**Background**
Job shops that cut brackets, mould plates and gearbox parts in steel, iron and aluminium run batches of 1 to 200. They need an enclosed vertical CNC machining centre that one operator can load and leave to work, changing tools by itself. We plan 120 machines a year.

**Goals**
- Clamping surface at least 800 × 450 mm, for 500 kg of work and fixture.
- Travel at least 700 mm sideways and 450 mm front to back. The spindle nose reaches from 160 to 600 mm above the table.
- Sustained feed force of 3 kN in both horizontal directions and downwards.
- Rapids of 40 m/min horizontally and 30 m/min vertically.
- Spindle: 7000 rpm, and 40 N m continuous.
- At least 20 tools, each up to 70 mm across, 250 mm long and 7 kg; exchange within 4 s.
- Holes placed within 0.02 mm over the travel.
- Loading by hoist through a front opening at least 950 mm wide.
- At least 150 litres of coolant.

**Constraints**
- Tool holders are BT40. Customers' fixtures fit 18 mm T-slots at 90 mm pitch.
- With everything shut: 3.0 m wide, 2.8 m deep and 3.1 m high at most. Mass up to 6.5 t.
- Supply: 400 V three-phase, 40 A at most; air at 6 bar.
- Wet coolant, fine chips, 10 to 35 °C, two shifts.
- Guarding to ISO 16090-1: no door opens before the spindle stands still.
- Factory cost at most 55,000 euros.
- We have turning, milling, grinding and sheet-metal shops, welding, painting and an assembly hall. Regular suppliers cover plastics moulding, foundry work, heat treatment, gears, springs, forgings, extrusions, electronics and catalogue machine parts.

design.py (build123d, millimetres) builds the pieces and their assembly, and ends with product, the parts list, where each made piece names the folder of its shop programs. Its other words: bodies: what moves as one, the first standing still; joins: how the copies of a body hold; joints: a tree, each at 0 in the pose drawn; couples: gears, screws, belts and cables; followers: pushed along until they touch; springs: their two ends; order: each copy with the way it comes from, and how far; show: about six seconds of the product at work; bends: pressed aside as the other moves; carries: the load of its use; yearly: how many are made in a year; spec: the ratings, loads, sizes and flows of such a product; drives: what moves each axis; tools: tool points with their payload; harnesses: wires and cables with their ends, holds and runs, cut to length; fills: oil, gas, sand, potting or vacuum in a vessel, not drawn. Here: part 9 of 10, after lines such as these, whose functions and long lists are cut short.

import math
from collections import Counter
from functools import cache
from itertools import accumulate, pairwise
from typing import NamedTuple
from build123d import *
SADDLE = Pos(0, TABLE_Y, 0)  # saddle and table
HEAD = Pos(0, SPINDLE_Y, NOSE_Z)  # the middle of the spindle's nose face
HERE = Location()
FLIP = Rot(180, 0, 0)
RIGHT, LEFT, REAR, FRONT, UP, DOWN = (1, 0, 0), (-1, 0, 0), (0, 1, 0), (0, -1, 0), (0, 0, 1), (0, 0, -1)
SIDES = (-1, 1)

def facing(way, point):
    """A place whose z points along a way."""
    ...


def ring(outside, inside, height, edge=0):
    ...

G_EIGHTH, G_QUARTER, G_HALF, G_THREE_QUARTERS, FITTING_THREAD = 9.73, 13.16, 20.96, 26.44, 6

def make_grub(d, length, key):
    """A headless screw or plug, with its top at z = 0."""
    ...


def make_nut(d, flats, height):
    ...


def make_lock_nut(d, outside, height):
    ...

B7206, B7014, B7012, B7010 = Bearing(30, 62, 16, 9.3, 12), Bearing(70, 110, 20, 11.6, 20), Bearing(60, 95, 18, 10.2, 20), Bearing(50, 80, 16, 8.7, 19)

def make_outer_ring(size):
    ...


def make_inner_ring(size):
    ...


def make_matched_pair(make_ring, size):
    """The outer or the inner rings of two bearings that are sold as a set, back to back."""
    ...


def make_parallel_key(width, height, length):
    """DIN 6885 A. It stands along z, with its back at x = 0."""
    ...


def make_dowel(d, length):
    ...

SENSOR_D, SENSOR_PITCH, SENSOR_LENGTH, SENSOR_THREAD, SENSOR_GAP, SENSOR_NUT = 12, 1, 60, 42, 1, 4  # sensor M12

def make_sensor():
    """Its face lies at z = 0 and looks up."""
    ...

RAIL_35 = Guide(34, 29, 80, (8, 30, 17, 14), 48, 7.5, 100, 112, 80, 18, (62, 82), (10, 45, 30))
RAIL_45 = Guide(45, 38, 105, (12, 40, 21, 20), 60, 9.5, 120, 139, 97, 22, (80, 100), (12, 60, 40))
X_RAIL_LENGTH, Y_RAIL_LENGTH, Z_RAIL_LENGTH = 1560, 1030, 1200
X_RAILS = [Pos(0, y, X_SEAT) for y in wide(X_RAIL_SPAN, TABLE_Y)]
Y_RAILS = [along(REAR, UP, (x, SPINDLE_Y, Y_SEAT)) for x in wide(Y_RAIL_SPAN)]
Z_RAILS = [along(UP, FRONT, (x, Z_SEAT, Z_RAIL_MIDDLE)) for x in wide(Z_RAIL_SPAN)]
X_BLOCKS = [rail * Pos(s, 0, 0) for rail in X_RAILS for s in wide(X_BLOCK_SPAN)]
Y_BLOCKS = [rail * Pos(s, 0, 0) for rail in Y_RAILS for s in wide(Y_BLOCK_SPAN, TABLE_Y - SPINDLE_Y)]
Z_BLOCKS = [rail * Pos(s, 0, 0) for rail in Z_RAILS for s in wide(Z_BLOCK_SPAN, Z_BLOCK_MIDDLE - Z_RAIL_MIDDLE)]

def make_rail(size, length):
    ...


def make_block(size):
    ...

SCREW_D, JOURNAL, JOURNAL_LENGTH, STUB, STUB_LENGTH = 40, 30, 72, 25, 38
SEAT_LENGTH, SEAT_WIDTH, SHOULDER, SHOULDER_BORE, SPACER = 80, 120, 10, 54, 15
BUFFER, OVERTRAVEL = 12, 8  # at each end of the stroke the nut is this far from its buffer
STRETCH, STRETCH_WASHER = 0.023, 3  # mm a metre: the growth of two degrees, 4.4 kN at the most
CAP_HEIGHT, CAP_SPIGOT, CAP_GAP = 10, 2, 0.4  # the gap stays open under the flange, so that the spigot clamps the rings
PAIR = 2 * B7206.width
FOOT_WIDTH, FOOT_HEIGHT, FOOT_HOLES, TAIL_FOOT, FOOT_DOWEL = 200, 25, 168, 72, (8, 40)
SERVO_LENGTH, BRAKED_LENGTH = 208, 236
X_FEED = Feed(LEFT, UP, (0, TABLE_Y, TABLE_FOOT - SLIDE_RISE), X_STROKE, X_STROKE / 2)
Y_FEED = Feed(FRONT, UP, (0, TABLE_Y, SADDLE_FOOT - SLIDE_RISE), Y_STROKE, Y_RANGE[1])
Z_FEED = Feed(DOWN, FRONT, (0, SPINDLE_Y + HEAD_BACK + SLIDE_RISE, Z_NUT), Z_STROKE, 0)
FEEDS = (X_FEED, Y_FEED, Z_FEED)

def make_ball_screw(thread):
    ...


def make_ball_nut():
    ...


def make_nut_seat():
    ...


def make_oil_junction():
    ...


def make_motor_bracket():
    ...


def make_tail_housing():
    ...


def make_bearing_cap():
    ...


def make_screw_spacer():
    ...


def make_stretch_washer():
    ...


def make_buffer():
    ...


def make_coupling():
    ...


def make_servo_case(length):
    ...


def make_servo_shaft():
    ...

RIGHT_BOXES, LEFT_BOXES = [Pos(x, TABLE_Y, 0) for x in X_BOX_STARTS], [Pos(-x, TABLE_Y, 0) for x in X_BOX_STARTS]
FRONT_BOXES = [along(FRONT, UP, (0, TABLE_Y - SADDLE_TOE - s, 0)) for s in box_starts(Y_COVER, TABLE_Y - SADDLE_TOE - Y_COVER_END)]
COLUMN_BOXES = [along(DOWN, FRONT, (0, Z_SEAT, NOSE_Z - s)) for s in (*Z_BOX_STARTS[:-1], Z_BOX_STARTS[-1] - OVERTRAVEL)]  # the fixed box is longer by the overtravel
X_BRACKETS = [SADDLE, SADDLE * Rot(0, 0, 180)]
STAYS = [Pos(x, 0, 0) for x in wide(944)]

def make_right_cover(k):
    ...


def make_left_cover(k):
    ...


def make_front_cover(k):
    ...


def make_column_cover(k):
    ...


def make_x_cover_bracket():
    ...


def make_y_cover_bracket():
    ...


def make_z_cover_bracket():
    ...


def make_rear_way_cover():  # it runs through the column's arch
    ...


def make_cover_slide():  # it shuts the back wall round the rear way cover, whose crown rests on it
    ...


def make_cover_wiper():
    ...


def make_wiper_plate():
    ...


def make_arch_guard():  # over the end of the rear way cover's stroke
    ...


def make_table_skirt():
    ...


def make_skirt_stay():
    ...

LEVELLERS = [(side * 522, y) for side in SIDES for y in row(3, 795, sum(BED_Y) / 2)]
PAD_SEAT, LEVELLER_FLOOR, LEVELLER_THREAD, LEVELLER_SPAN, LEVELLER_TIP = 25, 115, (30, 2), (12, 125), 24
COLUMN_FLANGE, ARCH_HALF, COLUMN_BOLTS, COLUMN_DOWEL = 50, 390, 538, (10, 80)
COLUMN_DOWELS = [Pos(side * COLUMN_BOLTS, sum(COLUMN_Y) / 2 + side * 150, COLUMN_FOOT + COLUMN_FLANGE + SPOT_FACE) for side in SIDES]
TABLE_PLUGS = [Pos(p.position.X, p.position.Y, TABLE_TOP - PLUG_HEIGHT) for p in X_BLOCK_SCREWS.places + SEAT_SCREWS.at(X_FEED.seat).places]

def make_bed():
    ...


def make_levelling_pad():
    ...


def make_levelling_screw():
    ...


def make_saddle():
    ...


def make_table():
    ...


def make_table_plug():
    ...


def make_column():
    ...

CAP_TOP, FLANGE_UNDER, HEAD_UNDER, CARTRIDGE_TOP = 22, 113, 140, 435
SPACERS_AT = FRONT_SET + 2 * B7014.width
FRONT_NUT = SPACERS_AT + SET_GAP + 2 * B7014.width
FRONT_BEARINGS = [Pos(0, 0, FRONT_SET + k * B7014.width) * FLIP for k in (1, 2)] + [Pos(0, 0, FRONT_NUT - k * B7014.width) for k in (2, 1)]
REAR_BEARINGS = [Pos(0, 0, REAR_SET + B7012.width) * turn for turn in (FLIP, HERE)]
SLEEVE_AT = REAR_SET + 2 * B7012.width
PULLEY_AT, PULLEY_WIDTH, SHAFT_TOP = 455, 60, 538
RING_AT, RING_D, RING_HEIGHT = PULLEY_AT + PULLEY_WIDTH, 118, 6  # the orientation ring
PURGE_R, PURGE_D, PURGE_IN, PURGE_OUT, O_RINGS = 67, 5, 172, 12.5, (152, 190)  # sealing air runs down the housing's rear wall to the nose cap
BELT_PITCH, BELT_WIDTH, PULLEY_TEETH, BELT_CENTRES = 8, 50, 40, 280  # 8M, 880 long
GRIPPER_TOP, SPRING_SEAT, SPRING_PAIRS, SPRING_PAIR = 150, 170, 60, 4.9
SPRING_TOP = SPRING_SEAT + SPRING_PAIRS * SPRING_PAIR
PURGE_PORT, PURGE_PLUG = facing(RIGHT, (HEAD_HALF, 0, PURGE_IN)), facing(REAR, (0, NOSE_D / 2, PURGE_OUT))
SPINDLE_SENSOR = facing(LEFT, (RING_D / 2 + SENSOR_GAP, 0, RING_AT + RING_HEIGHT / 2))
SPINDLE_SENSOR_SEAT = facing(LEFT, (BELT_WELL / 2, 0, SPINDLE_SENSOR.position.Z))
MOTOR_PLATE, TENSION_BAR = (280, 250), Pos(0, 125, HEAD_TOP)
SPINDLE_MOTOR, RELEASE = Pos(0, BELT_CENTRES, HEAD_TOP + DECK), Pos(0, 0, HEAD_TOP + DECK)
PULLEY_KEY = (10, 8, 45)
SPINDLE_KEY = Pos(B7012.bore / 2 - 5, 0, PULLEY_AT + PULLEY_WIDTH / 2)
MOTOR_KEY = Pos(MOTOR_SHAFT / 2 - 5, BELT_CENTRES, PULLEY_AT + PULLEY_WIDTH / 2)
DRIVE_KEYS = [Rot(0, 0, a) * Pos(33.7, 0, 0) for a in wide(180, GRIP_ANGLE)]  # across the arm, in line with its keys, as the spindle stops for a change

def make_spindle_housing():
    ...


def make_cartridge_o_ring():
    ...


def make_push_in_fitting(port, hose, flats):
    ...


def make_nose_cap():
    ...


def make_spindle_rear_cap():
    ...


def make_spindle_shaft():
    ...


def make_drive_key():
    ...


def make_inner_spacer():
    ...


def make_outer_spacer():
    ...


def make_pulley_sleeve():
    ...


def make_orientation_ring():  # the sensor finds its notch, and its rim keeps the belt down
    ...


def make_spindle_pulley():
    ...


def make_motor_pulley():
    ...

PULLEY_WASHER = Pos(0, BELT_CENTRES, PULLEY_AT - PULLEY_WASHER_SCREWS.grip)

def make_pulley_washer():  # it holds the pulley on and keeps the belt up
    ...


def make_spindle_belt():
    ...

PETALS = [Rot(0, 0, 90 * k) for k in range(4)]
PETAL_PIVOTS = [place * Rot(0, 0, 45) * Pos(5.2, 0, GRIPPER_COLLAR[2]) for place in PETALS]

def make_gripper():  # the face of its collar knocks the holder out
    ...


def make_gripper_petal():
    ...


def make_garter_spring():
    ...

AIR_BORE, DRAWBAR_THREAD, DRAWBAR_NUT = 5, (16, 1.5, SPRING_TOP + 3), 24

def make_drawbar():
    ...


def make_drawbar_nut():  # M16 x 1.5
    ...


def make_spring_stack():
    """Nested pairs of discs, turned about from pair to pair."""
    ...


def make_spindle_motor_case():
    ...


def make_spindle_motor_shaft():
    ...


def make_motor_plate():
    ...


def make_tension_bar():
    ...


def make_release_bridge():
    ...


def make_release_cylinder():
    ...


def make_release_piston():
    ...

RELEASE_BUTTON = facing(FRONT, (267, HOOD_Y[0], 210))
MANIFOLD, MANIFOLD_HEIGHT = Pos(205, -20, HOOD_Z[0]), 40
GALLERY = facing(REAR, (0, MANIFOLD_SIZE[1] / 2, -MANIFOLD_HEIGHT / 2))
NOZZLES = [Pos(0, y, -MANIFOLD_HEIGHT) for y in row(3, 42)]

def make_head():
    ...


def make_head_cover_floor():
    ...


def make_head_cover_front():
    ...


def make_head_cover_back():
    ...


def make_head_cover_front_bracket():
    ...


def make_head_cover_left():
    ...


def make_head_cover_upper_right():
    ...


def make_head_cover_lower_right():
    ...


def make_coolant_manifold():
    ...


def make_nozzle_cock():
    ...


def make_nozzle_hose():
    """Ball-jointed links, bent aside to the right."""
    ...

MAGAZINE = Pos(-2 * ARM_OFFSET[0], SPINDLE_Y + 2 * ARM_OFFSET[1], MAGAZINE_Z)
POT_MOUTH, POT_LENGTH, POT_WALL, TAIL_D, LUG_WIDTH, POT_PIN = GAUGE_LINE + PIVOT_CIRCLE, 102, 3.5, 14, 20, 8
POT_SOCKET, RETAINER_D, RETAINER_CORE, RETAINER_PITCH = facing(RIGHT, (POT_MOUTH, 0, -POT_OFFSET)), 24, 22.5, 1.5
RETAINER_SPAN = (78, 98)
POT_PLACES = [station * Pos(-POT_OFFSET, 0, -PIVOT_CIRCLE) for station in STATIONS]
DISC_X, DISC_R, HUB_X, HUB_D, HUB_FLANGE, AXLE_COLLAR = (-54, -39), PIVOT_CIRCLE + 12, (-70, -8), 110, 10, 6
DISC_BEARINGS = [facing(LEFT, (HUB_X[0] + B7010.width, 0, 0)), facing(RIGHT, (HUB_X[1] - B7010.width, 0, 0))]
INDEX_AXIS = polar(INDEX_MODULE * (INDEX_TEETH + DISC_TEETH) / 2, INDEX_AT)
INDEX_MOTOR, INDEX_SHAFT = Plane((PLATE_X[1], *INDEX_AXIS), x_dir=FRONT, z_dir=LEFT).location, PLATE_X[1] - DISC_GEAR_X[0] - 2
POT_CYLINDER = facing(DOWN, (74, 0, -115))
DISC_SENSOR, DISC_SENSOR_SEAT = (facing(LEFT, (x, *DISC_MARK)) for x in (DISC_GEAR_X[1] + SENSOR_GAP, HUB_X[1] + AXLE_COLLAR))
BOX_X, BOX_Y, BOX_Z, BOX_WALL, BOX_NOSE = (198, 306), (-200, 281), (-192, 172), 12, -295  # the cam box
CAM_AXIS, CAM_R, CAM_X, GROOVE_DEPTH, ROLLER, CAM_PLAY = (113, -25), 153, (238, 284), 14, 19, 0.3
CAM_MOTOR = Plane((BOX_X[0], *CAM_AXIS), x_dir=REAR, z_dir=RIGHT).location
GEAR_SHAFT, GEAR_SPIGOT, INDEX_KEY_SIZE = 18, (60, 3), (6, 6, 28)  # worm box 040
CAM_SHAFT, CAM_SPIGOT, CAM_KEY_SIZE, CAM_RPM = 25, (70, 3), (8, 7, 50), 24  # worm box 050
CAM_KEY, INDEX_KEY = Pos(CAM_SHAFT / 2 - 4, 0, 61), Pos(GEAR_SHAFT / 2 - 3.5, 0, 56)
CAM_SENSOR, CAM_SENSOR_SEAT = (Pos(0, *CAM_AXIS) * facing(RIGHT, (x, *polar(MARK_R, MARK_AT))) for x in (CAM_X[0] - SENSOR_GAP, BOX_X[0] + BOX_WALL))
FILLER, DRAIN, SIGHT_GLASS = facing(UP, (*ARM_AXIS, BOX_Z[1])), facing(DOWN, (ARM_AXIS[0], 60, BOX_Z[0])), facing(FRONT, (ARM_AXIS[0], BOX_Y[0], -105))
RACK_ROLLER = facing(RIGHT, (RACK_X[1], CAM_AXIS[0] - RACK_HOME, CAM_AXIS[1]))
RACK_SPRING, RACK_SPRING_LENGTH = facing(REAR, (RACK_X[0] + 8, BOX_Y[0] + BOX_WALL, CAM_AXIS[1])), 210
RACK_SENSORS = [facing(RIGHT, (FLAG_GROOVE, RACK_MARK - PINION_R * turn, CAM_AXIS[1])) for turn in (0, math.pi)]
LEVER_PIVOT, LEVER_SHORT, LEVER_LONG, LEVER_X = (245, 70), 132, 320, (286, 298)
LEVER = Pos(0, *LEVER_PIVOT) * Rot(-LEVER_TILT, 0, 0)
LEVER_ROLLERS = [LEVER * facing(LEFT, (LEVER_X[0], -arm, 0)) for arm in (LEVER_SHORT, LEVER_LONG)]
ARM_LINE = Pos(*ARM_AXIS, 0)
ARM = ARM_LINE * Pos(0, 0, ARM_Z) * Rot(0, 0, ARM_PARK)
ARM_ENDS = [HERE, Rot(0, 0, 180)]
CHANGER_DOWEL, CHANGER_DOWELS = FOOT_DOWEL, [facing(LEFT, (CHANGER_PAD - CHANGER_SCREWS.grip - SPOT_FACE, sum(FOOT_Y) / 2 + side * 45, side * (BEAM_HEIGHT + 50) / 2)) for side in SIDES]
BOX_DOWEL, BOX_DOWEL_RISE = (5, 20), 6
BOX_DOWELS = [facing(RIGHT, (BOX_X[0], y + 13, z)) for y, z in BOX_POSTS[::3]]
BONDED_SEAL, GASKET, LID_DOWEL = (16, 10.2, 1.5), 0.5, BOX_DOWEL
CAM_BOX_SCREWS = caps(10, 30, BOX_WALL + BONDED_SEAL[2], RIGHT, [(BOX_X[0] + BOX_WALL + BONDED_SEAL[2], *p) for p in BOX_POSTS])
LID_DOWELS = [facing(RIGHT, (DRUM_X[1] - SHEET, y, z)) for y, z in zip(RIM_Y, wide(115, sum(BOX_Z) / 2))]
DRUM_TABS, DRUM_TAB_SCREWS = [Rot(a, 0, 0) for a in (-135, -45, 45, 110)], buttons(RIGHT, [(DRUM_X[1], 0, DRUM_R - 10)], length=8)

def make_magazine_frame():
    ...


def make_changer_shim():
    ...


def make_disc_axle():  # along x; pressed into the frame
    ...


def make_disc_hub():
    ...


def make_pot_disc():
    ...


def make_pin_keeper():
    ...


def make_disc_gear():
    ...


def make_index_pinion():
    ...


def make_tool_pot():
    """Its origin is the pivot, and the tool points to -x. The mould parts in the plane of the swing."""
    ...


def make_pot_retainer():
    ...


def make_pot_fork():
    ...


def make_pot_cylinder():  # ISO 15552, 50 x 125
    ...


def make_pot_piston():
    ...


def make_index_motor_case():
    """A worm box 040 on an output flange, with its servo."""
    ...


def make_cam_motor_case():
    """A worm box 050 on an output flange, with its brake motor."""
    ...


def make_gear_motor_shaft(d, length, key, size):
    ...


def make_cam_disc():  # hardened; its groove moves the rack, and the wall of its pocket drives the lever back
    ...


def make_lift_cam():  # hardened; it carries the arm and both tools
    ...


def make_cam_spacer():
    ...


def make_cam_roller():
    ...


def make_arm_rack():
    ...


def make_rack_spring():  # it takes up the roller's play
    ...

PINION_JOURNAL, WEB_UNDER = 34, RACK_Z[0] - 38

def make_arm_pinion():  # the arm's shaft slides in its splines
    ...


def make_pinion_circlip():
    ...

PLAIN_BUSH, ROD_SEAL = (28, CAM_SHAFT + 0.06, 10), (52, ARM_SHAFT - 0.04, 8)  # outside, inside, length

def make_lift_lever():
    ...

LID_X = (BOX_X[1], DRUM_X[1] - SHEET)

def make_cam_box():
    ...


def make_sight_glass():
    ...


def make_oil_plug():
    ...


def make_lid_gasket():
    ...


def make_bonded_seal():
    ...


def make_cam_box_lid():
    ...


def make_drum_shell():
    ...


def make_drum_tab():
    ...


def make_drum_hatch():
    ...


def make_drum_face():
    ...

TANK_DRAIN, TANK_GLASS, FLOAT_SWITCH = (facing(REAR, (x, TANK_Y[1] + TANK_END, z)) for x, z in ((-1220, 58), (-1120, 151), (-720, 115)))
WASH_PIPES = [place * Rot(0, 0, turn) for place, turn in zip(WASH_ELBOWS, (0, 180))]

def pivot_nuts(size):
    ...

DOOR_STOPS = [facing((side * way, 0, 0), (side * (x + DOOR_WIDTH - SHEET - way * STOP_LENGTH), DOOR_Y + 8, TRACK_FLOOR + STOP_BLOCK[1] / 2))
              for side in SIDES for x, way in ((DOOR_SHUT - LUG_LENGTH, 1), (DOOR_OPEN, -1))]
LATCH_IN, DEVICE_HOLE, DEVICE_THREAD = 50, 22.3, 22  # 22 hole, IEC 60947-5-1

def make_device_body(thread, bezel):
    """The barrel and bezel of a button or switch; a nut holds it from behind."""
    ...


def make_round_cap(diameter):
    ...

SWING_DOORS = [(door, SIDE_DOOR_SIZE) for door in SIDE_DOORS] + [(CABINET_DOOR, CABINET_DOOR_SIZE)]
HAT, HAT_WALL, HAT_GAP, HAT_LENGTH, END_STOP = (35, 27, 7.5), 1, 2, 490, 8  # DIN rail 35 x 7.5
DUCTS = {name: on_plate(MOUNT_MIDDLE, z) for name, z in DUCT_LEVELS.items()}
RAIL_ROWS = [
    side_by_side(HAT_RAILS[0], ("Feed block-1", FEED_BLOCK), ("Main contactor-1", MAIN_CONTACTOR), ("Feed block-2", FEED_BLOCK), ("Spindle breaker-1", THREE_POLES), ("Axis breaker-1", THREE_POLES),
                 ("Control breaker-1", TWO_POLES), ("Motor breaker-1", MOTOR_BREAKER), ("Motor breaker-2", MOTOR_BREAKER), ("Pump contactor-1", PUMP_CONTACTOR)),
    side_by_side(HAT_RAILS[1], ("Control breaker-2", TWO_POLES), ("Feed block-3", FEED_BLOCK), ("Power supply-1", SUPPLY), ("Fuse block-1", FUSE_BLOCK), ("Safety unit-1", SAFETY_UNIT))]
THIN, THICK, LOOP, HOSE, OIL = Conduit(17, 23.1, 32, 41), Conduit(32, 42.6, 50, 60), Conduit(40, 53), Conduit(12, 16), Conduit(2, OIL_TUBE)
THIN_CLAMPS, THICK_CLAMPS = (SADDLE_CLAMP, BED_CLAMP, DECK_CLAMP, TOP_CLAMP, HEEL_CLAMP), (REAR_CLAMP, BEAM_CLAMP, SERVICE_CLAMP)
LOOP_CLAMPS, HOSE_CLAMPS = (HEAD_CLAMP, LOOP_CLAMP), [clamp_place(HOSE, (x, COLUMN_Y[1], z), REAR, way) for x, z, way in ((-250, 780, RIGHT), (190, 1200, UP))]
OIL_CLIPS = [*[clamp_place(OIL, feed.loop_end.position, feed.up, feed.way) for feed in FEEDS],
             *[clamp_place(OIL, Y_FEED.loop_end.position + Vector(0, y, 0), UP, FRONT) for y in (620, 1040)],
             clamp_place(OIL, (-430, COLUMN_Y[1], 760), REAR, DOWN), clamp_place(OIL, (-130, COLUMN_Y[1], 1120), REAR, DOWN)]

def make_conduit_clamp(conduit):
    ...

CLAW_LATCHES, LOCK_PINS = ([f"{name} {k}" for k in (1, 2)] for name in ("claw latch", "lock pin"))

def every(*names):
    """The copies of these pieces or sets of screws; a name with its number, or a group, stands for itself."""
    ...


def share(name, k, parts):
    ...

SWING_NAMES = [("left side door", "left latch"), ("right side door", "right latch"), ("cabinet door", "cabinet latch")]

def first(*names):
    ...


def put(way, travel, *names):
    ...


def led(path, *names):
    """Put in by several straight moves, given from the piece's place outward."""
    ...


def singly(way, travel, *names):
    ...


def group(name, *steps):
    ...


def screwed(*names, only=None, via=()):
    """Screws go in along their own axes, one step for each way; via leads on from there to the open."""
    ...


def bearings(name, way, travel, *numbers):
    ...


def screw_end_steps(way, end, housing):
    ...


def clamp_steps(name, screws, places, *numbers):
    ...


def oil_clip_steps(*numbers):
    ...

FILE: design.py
def axis_steps(a, feed):
    k, tail, motor = "XYZ".index(a) + 1, feed.way, [-c for c in feed.way]
    run_down = {"aside": {copy: [60 * c for c in tail] for copy in every(f"{a} ball nut", f"Nut seat-{k}", f"{a} nut screw", *share("Oil junction", k - 1, 3))}}
    return [
        put(feed.up, 100, f"{a} rail"), *screwed(f"{a} rail screw"),
        put(motor, 1500, f"{a} block-1", f"{a} block-3"), put(motor, 1500, f"{a} block-2", f"{a} block-4"),
        group(f"{a} drive", first(f"{a} ball screw", f"{a} ball nut"), put(tail, 900, f"Nut seat-{k}"), *screwed(f"{a} nut screw"),
              *[put(place.z_axis.direction, 20, copy) for place, copy in zip(feed.junctions, share("Oil junction", k - 1, 3))],
              *screw_end_steps(motor, 2 * k - 1, f"Motor bracket-{k}"), put(tail, 100, f"Stretch washer-{k}"), *screw_end_steps(tail, 2 * k, f"Tail housing-{k}"), *[step | run_down for step in screwed(f"{a} cap screw")],
              put(motor, 150, f"Coupling-{k}"), put(motor, 100, f"{a} motor case", f"{a} motor shaft"), *screwed(f"{a} motor screw")),
        *oil_clip_steps(k), put(feed.up, 300, f"@{a} drive"), *screwed(f"{a} foot screw"), put(feed.up, 130, *share("Housing dowel", k - 1, 3)),
    ]

def sliding_door_steps(hand, k):
    rollers, nuts = share("Door roller", k, 2), share("Roller nut", k, 2)
    fittings = [put(REAR, 20, "Door tongue"), put(RIGHT, 20, "Door bumper", "Door catch")] if hand == "Left" else [put(REAR, 20, "Door lap")]
    return [group(f"{hand} door", first(f"{hand} door leaf"), put(DOWN, 60, f"Door lug-{k + 1}"), put(REAR, 50, f"{hand} door stile"), put(UP, 150, f"{hand} door top"),
                  *singly(REAR, 150, f"Door window frame-{k + 1}", f"Door pane-{k + 1}"), put(FRONT, 50, f"Bow handle-{k + 1}"),
                  *screwed("Door pane screw", "Bow handle screw", only=(k, 2)), put(REAR, 30, *rollers), put(FRONT, 50, *nuts[:2]), led([(0, -12, 0), (0, 0, 40), (0, 100, 0)], *nuts[2:]),
                  put(UP, 30, f"Lock actuator-{k + 1}"), *screwed("Actuator screw", only=(k, 2)), *fittings),
            put(UP, 1700, f"@{hand} door"), led([(0, 0, -100), (-700 * SIDES[k], 0, 0), (0, -800, 0)], f"Door hook-{k + 1}"), *screwed("Door hook screw", only=(k, 2))]


def swing_door_steps(name, k, out, tongue_path, *steps):
    inward, (door, size) = [-c for c in out], SWING_DOORS[k]
    return [group(name, *steps, put(out, 40, f"Latch case-{k + 1}"), put(inward, 40, f"Latch nut-{k + 1}"), put(out, 40, every("Side door seal", "Cabinet door seal")[k]),
                  *[put((door * place).z_axis.direction, 20, nut) for place, nut in zip(pivot_nuts(size), share("Pivot nut", k, 3))]),
            put(out, 200, f"@{name}"), led(tongue_path, f"Latch tongue-{k + 1}")]


def side_door_steps(k, out):
    inward = [-c for c in out]
    from_above = [Vector(inward) * 100, (0, 0, 1500)]
    return [*swing_door_steps(SWING_NAMES[k][0], k, out, from_above, first(f"Side door-{k + 1}"), *singly(inward, 50, f"Lock blade-{k + 1}", f"Side window frame-{k + 1}", f"Side pane-{k + 1}"), *screwed("Side pane screw", only=(k, 2))),
            *screwed("Side pivot screw", only=(k, 2), via=from_above)]


ORDER = [
    first("Levelling pad"),
    group("bed", first("Bed"), put(DOWN, 120, "Levelling screw"), *singly(UP, 60, "Levelling nut")), put(UP, 100, "@bed"),
    *clamp_steps("Thin conduit clamp", "Thin clamp screw", THIN_CLAMPS, 2, 3), *oil_clip_steps(4, 5),
    *[step for k, (hand, way) in enumerate((("Left", LEFT), ("Right", RIGHT)), 1) for step in (
        group(f"{hand} tray", first(f"{hand} tray"), put(UP, 120, f"Tray ramp-{k}"), put(REAR, 20, f"Tray end-{k}"),
              led([WASH_PIPES[k - 1].z_axis.direction * 30, (0, 0, 150)], f"Wash pipe-{k}"), put(-WASH_PIPES[k - 1].z_axis.direction, 20, f"Wash elbow-{k}"),
              put(WASH_PIPES[k - 1].x_axis.direction, 20, f"Wash pipe plug-{k}")), put(way, 300, f"@{hand} tray"))],
    put(FRONT, 30, "Bed drip strip"), *screwed("Tray bed screw", "Bed drip screw"), put(REAR, 20, "Tie mount-13", "Tie mount-14"), put(RIGHT, 20, "Tie mount-15"),
    group("base frame", first("Front bar"), put(DOWN, 50, "Corner gusset"), put(UP, 80, "Left side bar", "Right side bar"), put(UP, 100, *every("Tube cap")[:4]), put(UP, 100, "Frame arm"),
          put(UP, 150, *every("Arm plate")[:4]), put(REAR, 150, "Drip sheet"), *screwed("Drip sheet screw")),
    put(UP, 600, "@base frame"),
    *[step for k in (1, 2) for step in (group(f"cabinet arm {k}", first(f"Cabinet arm-{k}"), put(LEFT, 30, f"Arm plate-{k + 4}"), put(RIGHT, 30, f"Tube cap-{k + 4}")), put(RIGHT, 100, f"@cabinet arm {k}"))],
    *screwed("Arm plate screw", "Tray bar screw"),
    # Y and X
    *axis_steps("Y", Y_FEED), put(UP, 300, "Saddle"), *screwed("Y block screw", "Y seat screw"),
    put(FRONT, 100, "Y cover bracket"), *screwed("Y cover bracket screw"),
    group("rear cover", first("Rear way cover"), *singly(REAR, 150, "Wiper plate", "Cover wiper", "Cover slide")),
    put(UP, 300, "Front cover A", "Front cover B", "Front cover C"), put(UP, 300, "@rear cover"), *screwed("Y cover screw", "Y cover end screw", "Rear cover screw"),
    *axis_steps("X", X_FEED),
    group("table", first("Table"), put(DOWN, 50, "Skirt stay"), *screwed("Stay screw"), put(FRONT, 80, "Table skirt"), *screwed("Skirt screw", "Skirt hem screw")),
    put(UP, 300, "@table"), *screwed("X block screw", "X seat screw"), put(UP, 20, "Table plug"),
    put(RIGHT, 200, "X cover bracket-1"), put(LEFT, 200, "X cover bracket-2"), *screwed("X cover bracket screw"),
    *[put(UP, 300, *[f"{hand} cover {box}" for box in "ABCD"]) for hand in ("Right", "Left")], *screwed("X cover screw", "X cover end screw"),
    # column and head
    put(UP, 500, "Column"), *screwed("Column screw"), put(UP, 90, "Column dowel"), *axis_steps("Z", Z_FEED),
    put(FRONT, 300, "Head"), *screwed("Z block screw"), *screwed("Z seat screw", via=[(0, -58, 0), (0, 0, -45), (300, 0, 0)]),
    group("column cover", first(*[f"Column cover {box}" for box in "ABCD"]), put(DOWN, 50, "Z cover bracket"), *screwed("Z cover end screw")),
    put(FRONT, 200, "@column cover"), *screwed("Z cover screw", "Z cover bracket screw"),
    group("spindle", first("Spindle shaft"), *bearings("Front bearing", UP, 540, 1, 2), put(UP, 500, "Inner spacer"), put(UP, 500, "Outer spacer"), *bearings("Front bearing", UP, 460, 3, 4),
          put(UP, 420, "Bearing lock nut"), put(UP, 540, "Spindle housing"), *singly(UP, 400, "Cartridge O-ring"), put(DOWN, 60, "Nose cap"), *bearings("Rear bearing", UP, 170, 1, 2),
          *singly(UP, 150, "Pulley sleeve", "Spindle rear cap"), *screwed("Nose cap screw", "Rear cap screw"), put(RIGHT, 20, "Pulley key-1"), *singly(UP, 100, "Spindle pulley", "Orientation ring", "Pulley lock nut"),
          put(REAR, 12, "Purge plug"),
          group("gripper", first("Gripper"), *[put(place.x_axis.direction, 20, copy) for place, copy in zip(PETAL_PIVOTS, every("Gripper petal"))], {"put": ["Garter spring-1"], "in_place": "opened"}),
          put(DOWN, 170, "@gripper"), *singly(UP, 460, "Drawbar", "Disc spring stack", "Drawbar nut"), put(DOWN, 30, "Drive key"), *screwed("Drive key screw")),
    put(RIGHT, 70, "Sensor-1", "Purge fitting"), led([(-40, 0, 0), (0, 0, 60)], "Sensor nut-1"), put(DOWN, 450, "@spindle"), *screwed("Cartridge screw", via=[(0, 0, -150)]),
    group("spindle motor", first("Spindle motor case", "Spindle motor shaft"), put(DOWN, 150, "Motor plate"), put(RIGHT, 20, "Pulley key-2"), *singly(DOWN, 100, "Motor pulley", "Pulley washer"),
          *screwed("Spindle motor screw", "Pulley washer screw")),
    put(UP, 200, "@spindle motor"), {"put": ["Spindle belt-1"], "in_place": "wound"}, put(UP, 40, "Tension bar"), *screwed("Tension bar screw", "Tension screw", "Motor plate screw"),
    put(UP, 100, "Release bridge"), *screwed("Bridge screw"), put(UP, 100, "Release cylinder", "Release piston"), *screwed("Release cylinder screw"),
    put(DOWN, 250, "Head cover floor"), *screwed("Head cover floor screw", via=[(0, 0, -170)]),
    group("nozzles", first("Coolant manifold"), put(REAR, 20, "Gallery plug"), put(UP, 20, "Manifold fitting"), *[put(DOWN, 30, f"Nozzle cock-{k}", f"Nozzle hose-{k}") for k in (1, 2, 3)]),
    put(DOWN, 50, "@nozzles"), *screwed("Manifold screw"),
    group("cover front", first("Head cover front"), put(REAR, 600, "Head cover front bracket")),
    put(FRONT, 600, "@cover front"), *screwed("Head cover front screw", via=[(0, 35, 0), (500, 0, 0)]), put(FRONT, 60, "Release button body", "Release button cap"), put(REAR, 50, "Large device nut-4"), put(REAR, 60, "Head cover back"), *screwed("Head cover back screw"),
    put(LEFT, 50, "Head cover left"), put(RIGHT, 50, "Head cover upper right", "Head cover lower right"), *screwed("Head cover left screw", "Head cover right screw"),
    # tool changer
    group("disc", first("Disc hub"), *singly(RIGHT, 60, "Pot disc", "Disc gear"), *screwed("Disc gear screw"), *bearings("Disc bearing", LEFT, 40, 1), *bearings("Disc bearing", RIGHT, 40, 2),
          *[step for k, place in enumerate(POT_PLACES, 1) for step in (
              group(f"pot {k}", first(f"Tool pot-{k}"), put(place.y_axis.direction, 40, f"Pot pin-{k}"), put(LEFT, 110, f"Pot retainer-{k}")), put(LEFT, 120, f"@pot {k}"))],
          put(LEFT, 100, "Pin keeper"), *screwed("Keeper screw")),
    group("cam box", first("Cam box"), *singly(DOWN, 130, "Arm bush", "Rod seal", "Oil plug-2"), put(FRONT, 20, "Sight glass-1"), put(LEFT, 50, "Sensor-3"), put(RIGHT, 110, "Sensor nut-3"),
          put(LEFT, 50, "Sensor-4", "Sensor-5"), put(LEFT, 60, "Sensor nut-4", "Sensor nut-5"),
          put(LEFT, 140, "Cam motor case", "Cam motor shaft"), *screwed("Cam motor screw")),
    group("lever", first("Lift lever"), put(LEFT, 20, "Cam roller-1", "Cam roller-2", "Lever bush")),
    group("lid", first("Cam box lid"), put(LEFT, 30, "Lever pin", "Lid bush", "Arm guide"), *screwed("Arm guide screw")),
    *[group(latch, first(f"Arm latch-{k}"), put(-(ARM * end).x_axis.direction, 20, f"Latch rod-{k}")) for k, (latch, end) in enumerate(zip(CLAW_LATCHES, ARM_ENDS), 1)],
    group("arm", first("Changer arm"), *[led([(ARM * end).x_axis.direction * 280], name) for latch, spring, end in zip(CLAW_LATCHES, every("Latch spring"), ARM_ENDS) for name in (spring, f"@{latch}")],
          put(UP, 20, "Claw key"), *screwed("Arm latch screw", "Claw key screw")),
    group("changer", first("Magazine frame"), put(LEFT, 60, "Disc axle"), put(UP, 250, "Pot cylinder", "Pot piston"), *screwed("Pot cylinder screw"), put(DOWN, 80, "Pot fork"),
          put(RIGHT, 250, "Index motor case", "Index motor shaft"), *screwed("Index motor screw"), put(FRONT, 20, "Index key"), put(LEFT, 60, "Index pinion"),
          put(RIGHT, 250, "Sensor-2"), put(LEFT, 100, "Sensor nut-2"), put(LEFT, 150, "@disc"), put(LEFT, 40, "Axle lock nut"), put(RIGHT, 30, "Cam box dowel"), put(RIGHT, 300, "@cam box"), put(RIGHT, 110, "Bonded seal"), *screwed("Cam box screw"),
          group("rack", first("Arm rack"), put(RIGHT, 20, "Cam roller-3"), put(FRONT, 130, "Rack spring")), put(RIGHT, 120, "@rack"), *screwed("Spring guide screw"),
          led([(0, 0, 80), (100, 0, 0)], "Arm pinion"), put(DOWN, 20, "Pinion circlip"), put(REAR, 20, "Cam key"), *singly(RIGHT, 120, "Cam disc", "Lift cam", "Cam spacer"),
          *singly(RIGHT, 100, "Lift collar", "Collar cap"), put(DOWN, 460, "Arm shaft"), *screwed("Collar screw"), put(UP, 20, "Oil plug-1"),
          put(RIGHT, 60, "@lever"), put(RIGHT, 30, "Lid dowel"), put(RIGHT, 30, "Lid gasket"), put(RIGHT, 60, "@lid"), *screwed("Lid screw"),
          put(DOWN, 80, "@arm"), put(DOWN, 90, "Lock pin"), put(DOWN, 40, "Lock spring"), *singly(DOWN, 40, "Arm locking ring", "Arm cap"), *screwed("Arm cap screw"),
          group("drum", first("Drum shell"), put(RIGHT, 20, "Drum tab")), put(RIGHT, 520, "@drum"), *screwed("Drum rim screw"),
          put(UP, 30, "Drum hatch"), *screwed("Drum hatch screw")),
    *screwed("Jack screw"), *singly(LEFT, 600, "Changer shim", "@changer"), *screwed("Changer screw"), put(LEFT, 60, "Changer dowel"),
    led([(10, 0, 0), (0, 0, -300), (0, -1200, 0)], "Drum face"), *screwed("Drum face screw", "Drum tab screw", via=[(0, -1200, 0)]),
    *clamp_steps("Thin conduit clamp", "Thin clamp screw", THIN_CLAMPS, 1, 4, 5), *clamp_steps("Thick conduit clamp", "Thick clamp screw", THICK_CLAMPS, 1, 2, 3), *oil_clip_steps(6, 7), *screwed("Column earth screw"),
    *clamp_steps("Loop conduit clamp", "Loop clamp screw", LOOP_CLAMPS, 1, 2), *clamp_steps("Hose clamp", "Hose clamp screw", HOSE_CLAMPS, 1, 2), put(REAR, 20, "Tie mount-16"),
    # enclosure
    group("back wall", first("Left back wall"), put(REAR, 50, "Changer recess"), group("hatch", first("Back hatch"), put(REAR, 20, "Hatch frame")), put(REAR, 50, "@hatch"), *screwed("Hatch screw")),
    put(LEFT, 900, "@back wall"), put(RIGHT, 900, "Right back wall"), *screwed("Back wall screw", only=(0, 2)), *screwed("Back wall screw", only=(1, 2)),
    put(REAR, 80, "Arch guard"), *screwed("Arch guard screw"),
    *screwed("Wiper screw", only=(0, 2), via=[(1200, 0, 0)]), *screwed("Wiper screw", only=(1, 2), via=[(-1200, 0, 0)]),
    put(FRONT, 20, "Thin conduit gland-4"), put(REAR, 20, "Thin gland nut-4"),
    put(UP, 1900, "Left back corner", "Right back corner"), *screwed("Back seam screw"), put(REAR, 20, "Thick conduit gland-5", "Grommet-2"), put(FRONT, 20, "Thick gland nut-5"),
    group("left wall", first("Left upper wall"), *singly(RIGHT, 40, "Side door surround-1", "Side door jamb-1", "Lock plate-1", "Beam seat-1")), *singly(LEFT, 100, "Left lower wall", "@left wall"),
    group("right wall", first("Right upper wall"), *singly(LEFT, 40, "Side door surround-2", "Side door jamb-2", "Lock plate-2", "Beam seat-2", "Cable trough")),
    group("right lower wall", first("Right lower wall"), put(LEFT, 20, "Tie mount-6", "Tie mount-7")), *singly(RIGHT, 100, "@right lower wall", "@right wall"), *screwed("Back corner screw"),
    *screwed("Wall foot screw", "Wall seam screw", only=(0, 2), via=[(-16, 0, 0), (0, 0, 1900)]), *screwed("Wall foot screw", "Wall seam screw", only=(1, 2), via=[(16, 0, 0), (0, 0, 1900)]),
    put(FRONT, 100, "Left post", "Right post"), *screwed("Post side screw"),
    group("right front", first("Right front panel"), put(FRONT, 20, "Grommet-1", "Air outlet"), put(REAR, 40, "Tie mount-2", "Jamb strip-2", "Air outlet nut")),
    group("left front", first("Left front panel"), put(REAR, 40, "Jamb strip-1")), *singly(FRONT, 150, "@left front", "@right front"), *screwed("Post front screw", "Panel foot screw"),
    put(FRONT, 100, "Apron"), *screwed("Apron foot screw"), *screwed("Apron side screw", via=[(0, 40, 0), (0, 0, 1900)]),
    group("track", first("Door track"), put(UP, 50, "Stop block"), *[led([place.z_axis.direction * 10, (0, 0, 80)], copy) for place, copy in zip(DOOR_STOPS, every("Door stop"))]),
    led([(0, 55, 0), (0, 0, 1600)], "@track"), *screwed("Track screw"),
    # console
    group("corbel", first("Console corbel"), put(RIGHT, 20, "Corbel cheek"), put(FRONT, 200, "Gun holster"), put(UP, 20, "Console pivot-1")), put(FRONT, 50, "@corbel"), *screwed("Corbel screw"),
    group("operator panel", first("Operator plate"),
          *[put(FRONT, 60, f"{name} body", f"{name} {top}") for name, top in (("Stop button", "head"), ("Start button", "cap"), ("Hold button", "cap"), ("On button", "cap"), ("Off button", "cap"), ("Key switch", "key"))],
          *[put(FRONT, 60, *pair) for pair in zip(every("Selector body"), every("Selector knob"))], put(REAR, 50, *every("Large device nut")[:3], *every("Small device nut")[:7], "Standoff"), put(REAR, 50, "Key caps"),
          group("key board", first("Key board"), put(FRONT, 20, "Red key", "Yellow key")), put(REAR, 60, "@key board"), *screwed("Key board screw")),
    group("console", first("Console shell"), *singly(REAR, 200, "Console doubler", "Console pocket"), put(RIGHT, 30, "Console handle", "Data port"),
          *screwed("Console handle screw", "Data port screw", via=[(-60, 0, 0), (0, 200, 0)]), *screwed("Console stop screw"),
          put(RIGHT, 60, "Console lock body", "Console lock key"), put(LEFT, 45, "Small device nut-8"), put(DOWN, 20, "Handwheel gland"), put(UP, 12, "Gland nut"), put(RIGHT, 40, "Tie mount-1"),
          put(REAR, 100, "Console back"), *screwed("Console back screw")),
    put(UP, 40, "@console"), put(UP, 20, "Console washer"), put(FRONT, 20, "Jamb clip"), put(LEFT, 100, "Handwheel case", "Handwheel magnet", "Handwheel dial"),
    group("canopy", first("Console canopy"), put(UP, 30, "Console pivot-2"), put(LEFT, 20, "Canopy cheek-1"), put(RIGHT, 20, "Canopy cheek-2")), put(UP, 400, "@canopy"),
    *screwed("Canopy screw", via=[(0, 40, 0), (0, 0, 400)]),
    # doors and roof
    put(RIGHT, 60, "Door lock-3"), put(LEFT, 60, "Door lock-4"), *screwed("Side lock screw"), *side_door_steps(0, LEFT), *side_door_steps(1, RIGHT),
    group("roof beam", first("Roof beam"), *singly(FRONT, 30, "Rail carrier", "Door rail")), put(UP, 800, "@roof beam"), *screwed("Beam seat screw", via=[(0, 50, 0), (0, 0, 200)]),
    *sliding_door_steps("Left", 0), *sliding_door_steps("Right", 1),
    group("right roof", first("Right roof"), put(DOWN, 100, "Work lamp", "Door lock-2", "Tie mount-10", "Tie mount-11"), *screwed("Lamp screw"), *screwed("Lock screw", only=(1, 2))),
    group("left roof", first("Left roof"), put(DOWN, 100, "Door lock-1", "Tie mount-8", "Tie mount-9"), *screwed("Lock screw", only=(0, 2))),
    *singly(UP, 800, "@right roof", "@left roof"), put(UP, 100, "Tool hood"), *screwed("Roof screw", "Beam screw", "Tool hood screw"),
    # cabinet, services and plinth
    group("cabinet base", first("Cabinet base"), put(DOWN, 30, "Base floor"), put(UP, 30, "Base top")), put(REAR, 700, "@cabinet base"), *screwed("Cabinet foot screw"),
    led([(0, 0, 20), (0, 600, 0)], "Transformer"), *screwed("Transformer screw"),
    group("switch panel", first("Mounting plate"), put(REAR, 30, "Hat rail", "Earth bar"), *screwed("Hat rail screw", "Earth bar screw"),
          *[step for k, units in enumerate(RAIL_ROWS) for step in singly(RIGHT, HAT_LENGTH, f"End stop-{2 * k + 1}", *units, f"End stop-{2 * k + 2}")],
          put(REAR, 100, *DUCTS, "Trunk duct"), *screwed("Duct screw", "Trunk screw"), put(REAR, 100, "Servo amplifier", "Spindle amplifier", "Magazine amplifier", "Cam contactor", "Braking resistor", "IO unit"),
          *screwed("Servo amplifier screw", "Spindle amplifier screw", "Magazine amplifier screw", "Contactor screw", "Resistor screw", "IO unit screw"), put(REAR, 30, "Duct lid", "Trunk lid")),
    group("cabinet frame", first("Cabinet frame"), *singly(FRONT, 40, "Cabinet door surround", "Cabinet door jamb")),
    group("cabinet", first("Cabinet shell"), put(DOWN, 30, "Cabinet floor"), put(UP, 30, "Cabinet top"), put(REAR, 60, "@cabinet frame"),
          put(LEFT, 20, *[f"Thin conduit gland-{k}" for k in (1, 2, 3, 5)], *every("Thick conduit gland")[:3]), put(FRONT, 20, "Thick conduit gland-4"),
          led([(150, 0, 0), (0, 600, 0)], *[f"Thin gland nut-{k}" for k in (1, 2, 3, 5)], *every("Thick gland nut")[:3], "Tie mount-5", "Tie mount-12"),
          led([(-150, 0, 0), (0, 600, 0)], "Tie mount-3", "Tie mount-4"), led([(0, 60, 0), (-200, 0, -300), (0, 600, 0)], "Thick gland nut-4"),
          put(REAR, 650, "@switch panel"), *screwed("Mounting plate screw"), led([(150, 0, 0), (0, 400, 0)], "Isolator body"),
          put(LEFT, 50, "Heat exchanger"), put(UP, 50, "Beacon"), *singly(LEFT, 40, "Large device nut-5", "Isolator handle"), *screwed("Beacon screw"), *screwed("Heat exchanger screw", via=[(60, 0, 0), (0, 400, 0)])),
    put(REAR, 700, "@cabinet"), *screwed("Cabinet screw", via=[(0, 0, 100), (0, 600, 0)]),
    *swing_door_steps("cabinet door", 2, REAR, [(0, -100, 0), (-250, 0, 0), (0, 0, -600), (0, -370, 0), (0, 0, -300), (0, 600, 0)], first("Cabinet door"), *singly(FRONT, 30, "Earth stud", "Earth nut")),
    *screwed("Cabinet pivot screw"),
    group("base cover", first("Base cover"), put(FRONT, 20, "Filter mat")), put(REAR, 50, "@base cover"), *screwed("Base cover screw"),
    put(REAR, 200, "Way oiler", "Air unit", "Valve block"), *screwed("Oiler screw", "Air unit screw", "Valve block screw"),
    group("trough", first("Trough drain"), put(LEFT, 20, "Trough end-1"), *singly(RIGHT, 20, "Chip trough", "Trough end-2"), put(DOWN, 20, "Tank skid"), put(REAR, 20, "Spigot seal")), put(LEFT, 2800, "@trough"),
    group("tank", first("Coolant tank"), put(REAR, 20, "Tank end"), *singly(FRONT, 20, "Tank front", "Tank spigot"), put(DOWN, 20, "Tank wheel"),
          put(REAR, 100, "Oil plug-3", "Sight glass-2", "Float switch"), put(UP, 200, "Tank screen"), put(UP, 60, "Tank lid"), *screwed("Tank lid screw"),
          group("pump", first("Coolant pump"), *singly(RIGHT, 20, "Line strainer", "Pump branch", "Pump fitting")), put(UP, 250, "@pump"), *screwed("Pump screw")),
    put(REAR, 1900, "@tank"), *screwed("Tank screw"),
    group("plinth", first("Plinth front"), *singly(REAR, 30, "Toe liner", "Toe back")), put(FRONT, 200, "@plinth"),
    put(LEFT, 50, "Plinth left"), put(RIGHT, 50, "Plinth right"), *screwed("Plinth screw", "Plinth side screw"),
    group("chip pan", first("Chip pan-1"), put(RIGHT, 20, "Chip pan-2"), put(LEFT, 20, "Pan grip")), put(LEFT, 2800, "@chip pan"),
    # the console is closed when its cables are in
    put(FRONT, 100, "Control case", "Control screen", "Control light keys", "Control dark keys"), put(FRONT, 100, "@operator panel"), *screwed("Control screw", "Operator plate screw"),
]

if __name__ == "__main__":
    assembly = Compound(children=[
        HERE * make_bed(),  # Bed-1
        *[Pos(x, y, 0) * make_levelling_pad() for x, y in LEVELLERS],  # Levelling pad
        *[Pos(x, y, PAD_SEAT) * make_levelling_screw() for x, y in LEVELLERS],  # Levelling screw
        *[Pos(x, y, LEVELLER_FLOOR) * make_nut(30, 46, 15) for x, y in LEVELLERS],  # Levelling nut
        SADDLE * make_saddle(),  # Saddle-1
        SADDLE * make_table(),  # Table-1
        *[place * make_table_plug() for place in TABLE_PLUGS],  # Table plug
        HERE * make_column(),  # Column-1
        *[place * FLIP * make_dowel(*COLUMN_DOWEL) for place in COLUMN_DOWELS],  # Column dowel
        *[place * make_rail(RAIL_35, X_RAIL_LENGTH) for place in X_RAILS],  # X rail
        *[place * make_block(RAIL_35) for place in X_BLOCKS],  # X block
        *[place * make_rail(RAIL_45, Y_RAIL_LENGTH) for place in Y_RAILS],  # Y rail
        *[place * make_block(RAIL_45) for place in Y_BLOCKS],  # Guide block 45
        *[place * make_rail(RAIL_45, Z_RAIL_LENGTH) for place in Z_RAILS],  # Z rail
        *[place * make_block(RAIL_45) for place in Z_BLOCKS],  # Guide block 45
        *[feed.origin * make_motor_bracket() for feed in FEEDS],  # Motor bracket
        *[feed.tail * make_tail_housing() for feed in FEEDS],  # Tail housing
        *[feed.seat * make_nut_seat() for feed in FEEDS],  # Nut seat
        *[place * make_bearing_cap() for feed in FEEDS for place in feed.ends],  # Bearing cap
        *[place * make_screw_spacer() for feed in FEEDS for place in feed.at_ends(PAIR)],  # Screw spacer
        *[feed.ends[1] * Pos(0, 0, -STRETCH_WASHER) * make_stretch_washer() for feed in FEEDS],  # Stretch washer
        *[place * make_matched_pair(make_outer_ring, B7206) for feed in FEEDS for place in feed.ends],  # Screw bearing outer
        *[place * make_matched_pair(make_inner_ring, B7206) for feed in FEEDS for place in feed.ends],  # Screw bearing inner
        *[place * make_lock_nut(JOURNAL, 45, 12) for feed in FEEDS for place in feed.at_ends(PAIR + SPACER)],  # Screw lock nut
        *[place * make_buffer() for feed in FEEDS for place in feed.at_ends(-CAP_HEIGHT - BUFFER)],  # End buffer
        *[feed.coupling * make_coupling() for feed in FEEDS],  # Coupling
        *[place * FLIP * make_dowel(*FOOT_DOWEL) for feed in FEEDS for place in feed.dowels],  # Dowel 8x40
        *[place * make_oil_junction() for feed in FEEDS for place in feed.junctions],  # Oil junction
        *[place * make_conduit_clamp(OIL) for place in OIL_CLIPS],  # Oil tube clip
        X_FEED.screw * make_ball_screw(X_FEED.thread),  # X ball screw-1
        X_FEED.nut * make_ball_nut(),  # Ball nut 40x16-1
        X_FEED.motor * make_servo_case(SERVO_LENGTH),  # Feed motor case-1
        X_FEED.motor * make_servo_shaft(),  # Feed motor shaft-1
        Y_FEED.screw * make_ball_screw(Y_FEED.thread),  # Y ball screw-1
        Y_FEED.nut * make_ball_nut(),  # Ball nut 40x16-2
        Y_FEED.motor * make_servo_case(SERVO_LENGTH),  # Feed motor case-2
        Y_FEED.motor * make_servo_shaft(),  # Feed motor shaft-2
        Z_FEED.screw * make_ball_screw(Z_FEED.thread),  # Z ball screw-1
        Z_FEED.nut * make_ball_nut(),  # Z ball nut-1
        Z_FEED.motor * make_servo_case(BRAKED_LENGTH),  # Z motor case-1
        Z_FEED.motor * make_servo_shaft(),  # Z motor shaft-1
        RIGHT_BOXES[0] * make_right_cover(0),  # Right cover A-1
        RIGHT_BOXES[1] * make_right_cover(1),  # Right cover B-1
        RIGHT_BOXES[2] * make_right_cover(2),  # Right cover C-1
        RIGHT_BOXES[3] * make_right_cover(3),  # Right cover D-1
        LEFT_BOXES[0] * make_left_cover(0),  # Left cover A-1
        LEFT_BOXES[1] * make_left_cover(1),  # Left cover B-1
        LEFT_BOXES[2] * make_left_cover(2),  # Left cover C-1
        LEFT_BOXES[3] * make_left_cover(3),  # Left cover D-1
        FRONT_BOXES[0] * make_front_cover(0),  # Front cover A-1
        FRONT_BOXES[1] * make_front_cover(1),  # Front cover B-1
        FRONT_BOXES[2] * make_front_cover(2),  # Front cover C-1
        COLUMN_BOXES[0] * make_column_cover(0),  # Column cover A-1
        COLUMN_BOXES[1] * make_column_cover(1),  # Column cover B-1
        COLUMN_BOXES[2] * make_column_cover(2),  # Column cover C-1
        COLUMN_BOXES[3] * make_column_cover(3),  # Column cover D-1
        SADDLE * make_rear_way_cover(),  # Rear way cover-1
        HERE * make_cover_slide(),  # Cover slide-1
        HERE * make_cover_wiper(),  # Cover wiper-1
        HERE * make_wiper_plate(),  # Wiper plate-1
        HERE * make_arch_guard(),  # Arch guard-1
        *[place * make_x_cover_bracket() for place in X_BRACKETS],  # X cover bracket
        HERE * make_y_cover_bracket(),  # Y cover bracket-1
        HERE * make_z_cover_bracket(),  # Z cover bracket-1
        SADDLE * make_table_skirt(),  # Table skirt-1
        *[SADDLE * place * make_skirt_stay() for place in STAYS],  # Skirt stay
        HEAD * make_head(),  # Head-1
        HEAD * make_spindle_housing(),  # Spindle housing-1
        HEAD * make_nose_cap(),  # Nose cap-1
        HEAD * Pos(0, 0, CARTRIDGE_TOP) * make_spindle_rear_cap(),  # Spindle rear cap-1
        *[HEAD * Pos(0, 0, z) * make_cartridge_o_ring() for z in O_RINGS],  # Cartridge O-ring
        HEAD * PURGE_PLUG * Pos(0, 0, -0.5) * make_grub(6, 6, 3),  # Purge plug-1
        HEAD * PURGE_PORT * make_push_in_fitting(G_EIGHTH, 6, 13),  # Purge fitting-1
        HEAD * make_spindle_shaft(),  # Spindle shaft-1
        *[HEAD * place * make_outer_ring(B7014) for place in FRONT_BEARINGS],  # Front bearing outer
        *[HEAD * place * make_inner_ring(B7014) for place in FRONT_BEARINGS],  # Front bearing inner
        *[HEAD * place * make_outer_ring(B7012) for place in REAR_BEARINGS],  # Rear bearing outer
        *[HEAD * place * make_inner_ring(B7012) for place in REAR_BEARINGS],  # Rear bearing inner
        HEAD * Pos(0, 0, SPACERS_AT) * make_inner_spacer(),  # Inner spacer-1
        HEAD * Pos(0, 0, SPACERS_AT) * make_outer_spacer(),  # Outer spacer-1
        HEAD * Pos(0, 0, FRONT_NUT) * make_lock_nut(70, 92, 18),  # Bearing lock nut-1
        HEAD * Pos(0, 0, SLEEVE_AT) * make_pulley_sleeve(),  # Pulley sleeve-1
        HEAD * Pos(0, 0, PULLEY_AT) * make_spindle_pulley(),  # Spindle pulley-1
        *[HEAD * place * make_parallel_key(*PULLEY_KEY) for place in (SPINDLE_KEY, MOTOR_KEY)],  # Pulley key
        HEAD * Pos(0, 0, RING_AT + RING_HEIGHT) * make_lock_nut(60, 80, 16),  # Pulley lock nut-1
        HEAD * Pos(0, 0, RING_AT) * make_orientation_ring(),  # Orientation ring-1
        *[place * make_sensor() for place in (HEAD * SPINDLE_SENSOR, *[MAGAZINE * sensor for sensor in (DISC_SENSOR, CAM_SENSOR, *RACK_SENSORS)])],  # Sensor
        *[place * make_nut(SENSOR_D, 17, SENSOR_NUT) for place in (HEAD * SPINDLE_SENSOR_SEAT, MAGAZINE * DISC_SENSOR_SEAT, MAGAZINE * CAM_SENSOR_SEAT)],  # Sensor nut
        *[HEAD * place * make_drive_key() for place in DRIVE_KEYS],  # Drive key
        HEAD * make_gripper(),  # Gripper-1
        *[HEAD * place * make_gripper_petal() for place in PETALS],  # Gripper petal
        HEAD * make_garter_spring(),  # Garter spring-1
        HEAD * make_drawbar(),  # Drawbar-1
        *[HEAD * Pos(0, 0, z) * make_drawbar_nut() for z in (SPRING_TOP, SPRING_TOP + DRAWBAR_NUT)],  # Drawbar nut
        HEAD * Pos(0, 0, SPRING_SEAT) * make_spring_stack(),  # Disc spring stack-1
        HEAD * SPINDLE_MOTOR * make_motor_plate(),  # Motor plate-1
        HEAD * TENSION_BAR * make_tension_bar(),  # Tension bar-1
        HEAD * SPINDLE_MOTOR * make_spindle_motor_case(),  # Spindle motor case-1
        HEAD * SPINDLE_MOTOR * make_spindle_motor_shaft(),  # Spindle motor shaft-1
        HEAD * Pos(0, BELT_CENTRES, PULLEY_AT) * make_motor_pulley(),  # Motor pulley-1
        HEAD * PULLEY_WASHER * make_pulley_washer(),  # Pulley washer-1
        HEAD * Pos(0, 0, PULLEY_AT + (PULLEY_WIDTH - BELT_WIDTH) / 2) * make_spindle_belt(),  # Spindle belt-1
        HEAD * RELEASE * make_release_bridge(),  # Release bridge-1
        HEAD * RELEASE * make_release_cylinder(),  # Release cylinder-1
        HEAD * RELEASE * make_release_piston(),  # Release piston-1
        HEAD * make_head_cover_floor(),  # Head cover floor-1
        HEAD * make_head_cover_front(),  # Head cover front-1
        HEAD * make_head_cover_back(),  # Head cover back-1
        HEAD * make_head_cover_front_bracket(),  # Head cover front bracket-1
        HEAD * make_head_cover_left(),  # Head cover left-1
        HEAD * make_head_cover_upper_right(),  # Head cover upper right-1
        HEAD * make_head_cover_lower_right(),  # Head cover lower right-1
        HEAD * RELEASE_BUTTON * make_device_body(DEVICE_THREAD, 34),  # Release button body-1
        HEAD * RELEASE_BUTTON * make_round_cap(22),  # Release button cap-1
        HEAD * MANIFOLD * make_coolant_manifold(),  # Coolant manifold-1
        HEAD * MANIFOLD * GALLERY * make_grub(G_QUARTER, 10, 6),  # Gallery plug-1
        HEAD * MANIFOLD * make_push_in_fitting(G_HALF, HOSE.outside, 24),  # Hose fitting-1
        *[HEAD * MANIFOLD * place * make_nozzle_cock() for place in NOZZLES],  # Nozzle cock
        *[HEAD * MANIFOLD * place * make_nozzle_hose() for place in NOZZLES],  # Nozzle hose
        MAGAZINE * make_magazine_frame(),  # Magazine frame-1
        MAGAZINE * make_changer_shim(),  # Changer shim-1
        *[MAGAZINE * place * FLIP * make_dowel(*CHANGER_DOWEL) for place in CHANGER_DOWELS],  # Dowel 8x40
        *[MAGAZINE * place * Pos(0, 0, BOX_DOWEL_RISE) * FLIP * make_dowel(*BOX_DOWEL) for place in BOX_DOWELS],  # Dowel 5x20
        MAGAZINE * make_disc_axle(),  # Disc axle-1

        *[MAGAZINE * place * make_outer_ring(B7010) for place in DISC_BEARINGS],  # Disc bearing outer
        *[MAGAZINE * place * make_inner_ring(B7010) for place in DISC_BEARINGS],  # Disc bearing inner
        MAGAZINE * facing(LEFT, (HUB_X[0], 0, 0)) * make_lock_nut(50, 70, 14),  # Axle lock nut-1
        MAGAZINE * make_disc_hub(),  # Disc hub-1
        MAGAZINE * make_pot_disc(),  # Pot disc-1
        MAGAZINE * make_pin_keeper(),  # Pin keeper-1
        MAGAZINE * make_disc_gear(),  # Disc gear-1
        *[MAGAZINE * place * make_tool_pot() for place in POT_PLACES],  # Tool pot
        *[MAGAZINE * place * facing(REAR, (0, -20, 0)) * make_dowel(POT_PIN, 40) for place in POT_PLACES],  # Dowel 8x40
        *[MAGAZINE * place * POT_SOCKET * Pos(0, 0, RETAINER_SPAN[0]) * make_pot_retainer() for place in POT_PLACES],  # Pot retainer
        MAGAZINE * INDEX_MOTOR * make_index_motor_case(),  # Index motor case-1
        MAGAZINE * INDEX_MOTOR * make_gear_motor_shaft(GEAR_SHAFT, INDEX_SHAFT, INDEX_KEY, INDEX_KEY_SIZE),  # Index motor shaft-1
        MAGAZINE * Pos(0, *INDEX_AXIS) * FLIP * make_index_pinion(),  # Index pinion-1
        MAGAZINE * INDEX_MOTOR * INDEX_KEY * make_parallel_key(*INDEX_KEY_SIZE),  # Index key-1
        MAGAZINE * POT_CYLINDER * make_pot_cylinder(),  # Pot cylinder-1
        MAGAZINE * POT_CYLINDER * make_pot_piston(),  # Pot piston-1
        MAGAZINE * make_pot_fork(),  # Pot fork-1
        MAGAZINE * make_drum_shell(),  # Drum shell-1
        MAGAZINE * make_drum_face(),  # Drum face-1
        *[MAGAZINE * place * make_drum_tab() for place in DRUM_TABS],  # Drum tab
        MAGAZINE * make_drum_hatch(),  # Drum hatch-1
        MAGAZINE * make_cam_box(),  # Cam box-1
        MAGAZINE * make_cam_box_lid(),  # Cam box lid-1
        *[place * make_oil_plug() for place in (MAGAZINE * FILLER, MAGAZINE * DRAIN, TANK_DRAIN)],  # Oil plug
        *[place * make_sight_glass() for place in (MAGAZINE * SIGHT_GLASS, TANK_GLASS)],  # Sight glass
        MAGAZINE * ARM_LINE * Pos(0, 0, BOX_NOSE) * ring(*ROD_SEAL),  # Rod seal-1
        MAGAZINE * facing(RIGHT, (LID_X[0], *CAM_AXIS)) * ring(*PLAIN_BUSH),  # Plain bush-1
        MAGAZINE * facing(RIGHT, (LEVER_X[0] + 1, *LEVER_PIVOT)) * ring(*PLAIN_BUSH),  # Plain bush-2
        MAGAZINE * CAM_MOTOR * make_cam_motor_case(),  # Cam motor case-1
        MAGAZINE * CAM_MOTOR * make_gear_motor_shaft(CAM_SHAFT, LID_X[1] - BOX_X[0] - 3, CAM_KEY, CAM_KEY_SIZE),  # Cam motor shaft-1
        MAGAZINE * Pos(0, *CAM_AXIS) * make_cam_disc(),  # Cam disc-1
        *[MAGAZINE * place * FLIP * make_bonded_seal() for place in CAM_BOX_SCREWS.places],  # Bonded seal
        MAGAZINE * make_lid_gasket(),  # Lid gasket-1
        *[MAGAZINE * place * FLIP * make_dowel(*LID_DOWEL) for place in LID_DOWELS],  # Dowel 5x20
        MAGAZINE * Pos(0, *CAM_AXIS) * make_lift_cam(),  # Lift cam-1
        MAGAZINE * facing(RIGHT, (CAM_X[1], *CAM_AXIS)) * make_cam_spacer(),  # Cam spacer-1
        MAGAZINE * CAM_MOTOR * CAM_KEY * make_parallel_key(*CAM_KEY_SIZE),  # Cam key-1
        MAGAZINE * make_arm_rack(),  # Arm rack-1
        MAGAZINE * RACK_SPRING * make_rack_spring(),  # Rack spring-1
        MAGAZINE * ARM_LINE * make_arm_pinion(),  # Arm pinion-1
        MAGAZINE * ARM_LINE * Pos(0, 0, WEB_UNDER - 1.65) * make_pinion_circlip(),  # Pinion circlip-1
        MAGAZINE * LEVER * make_lift_lever(),  # Lift lever-1
        *[MAGAZINE * place * make_cam_roller() for place in (*LEVER_ROLLERS, RACK_ROLLER)],  # Cam roller
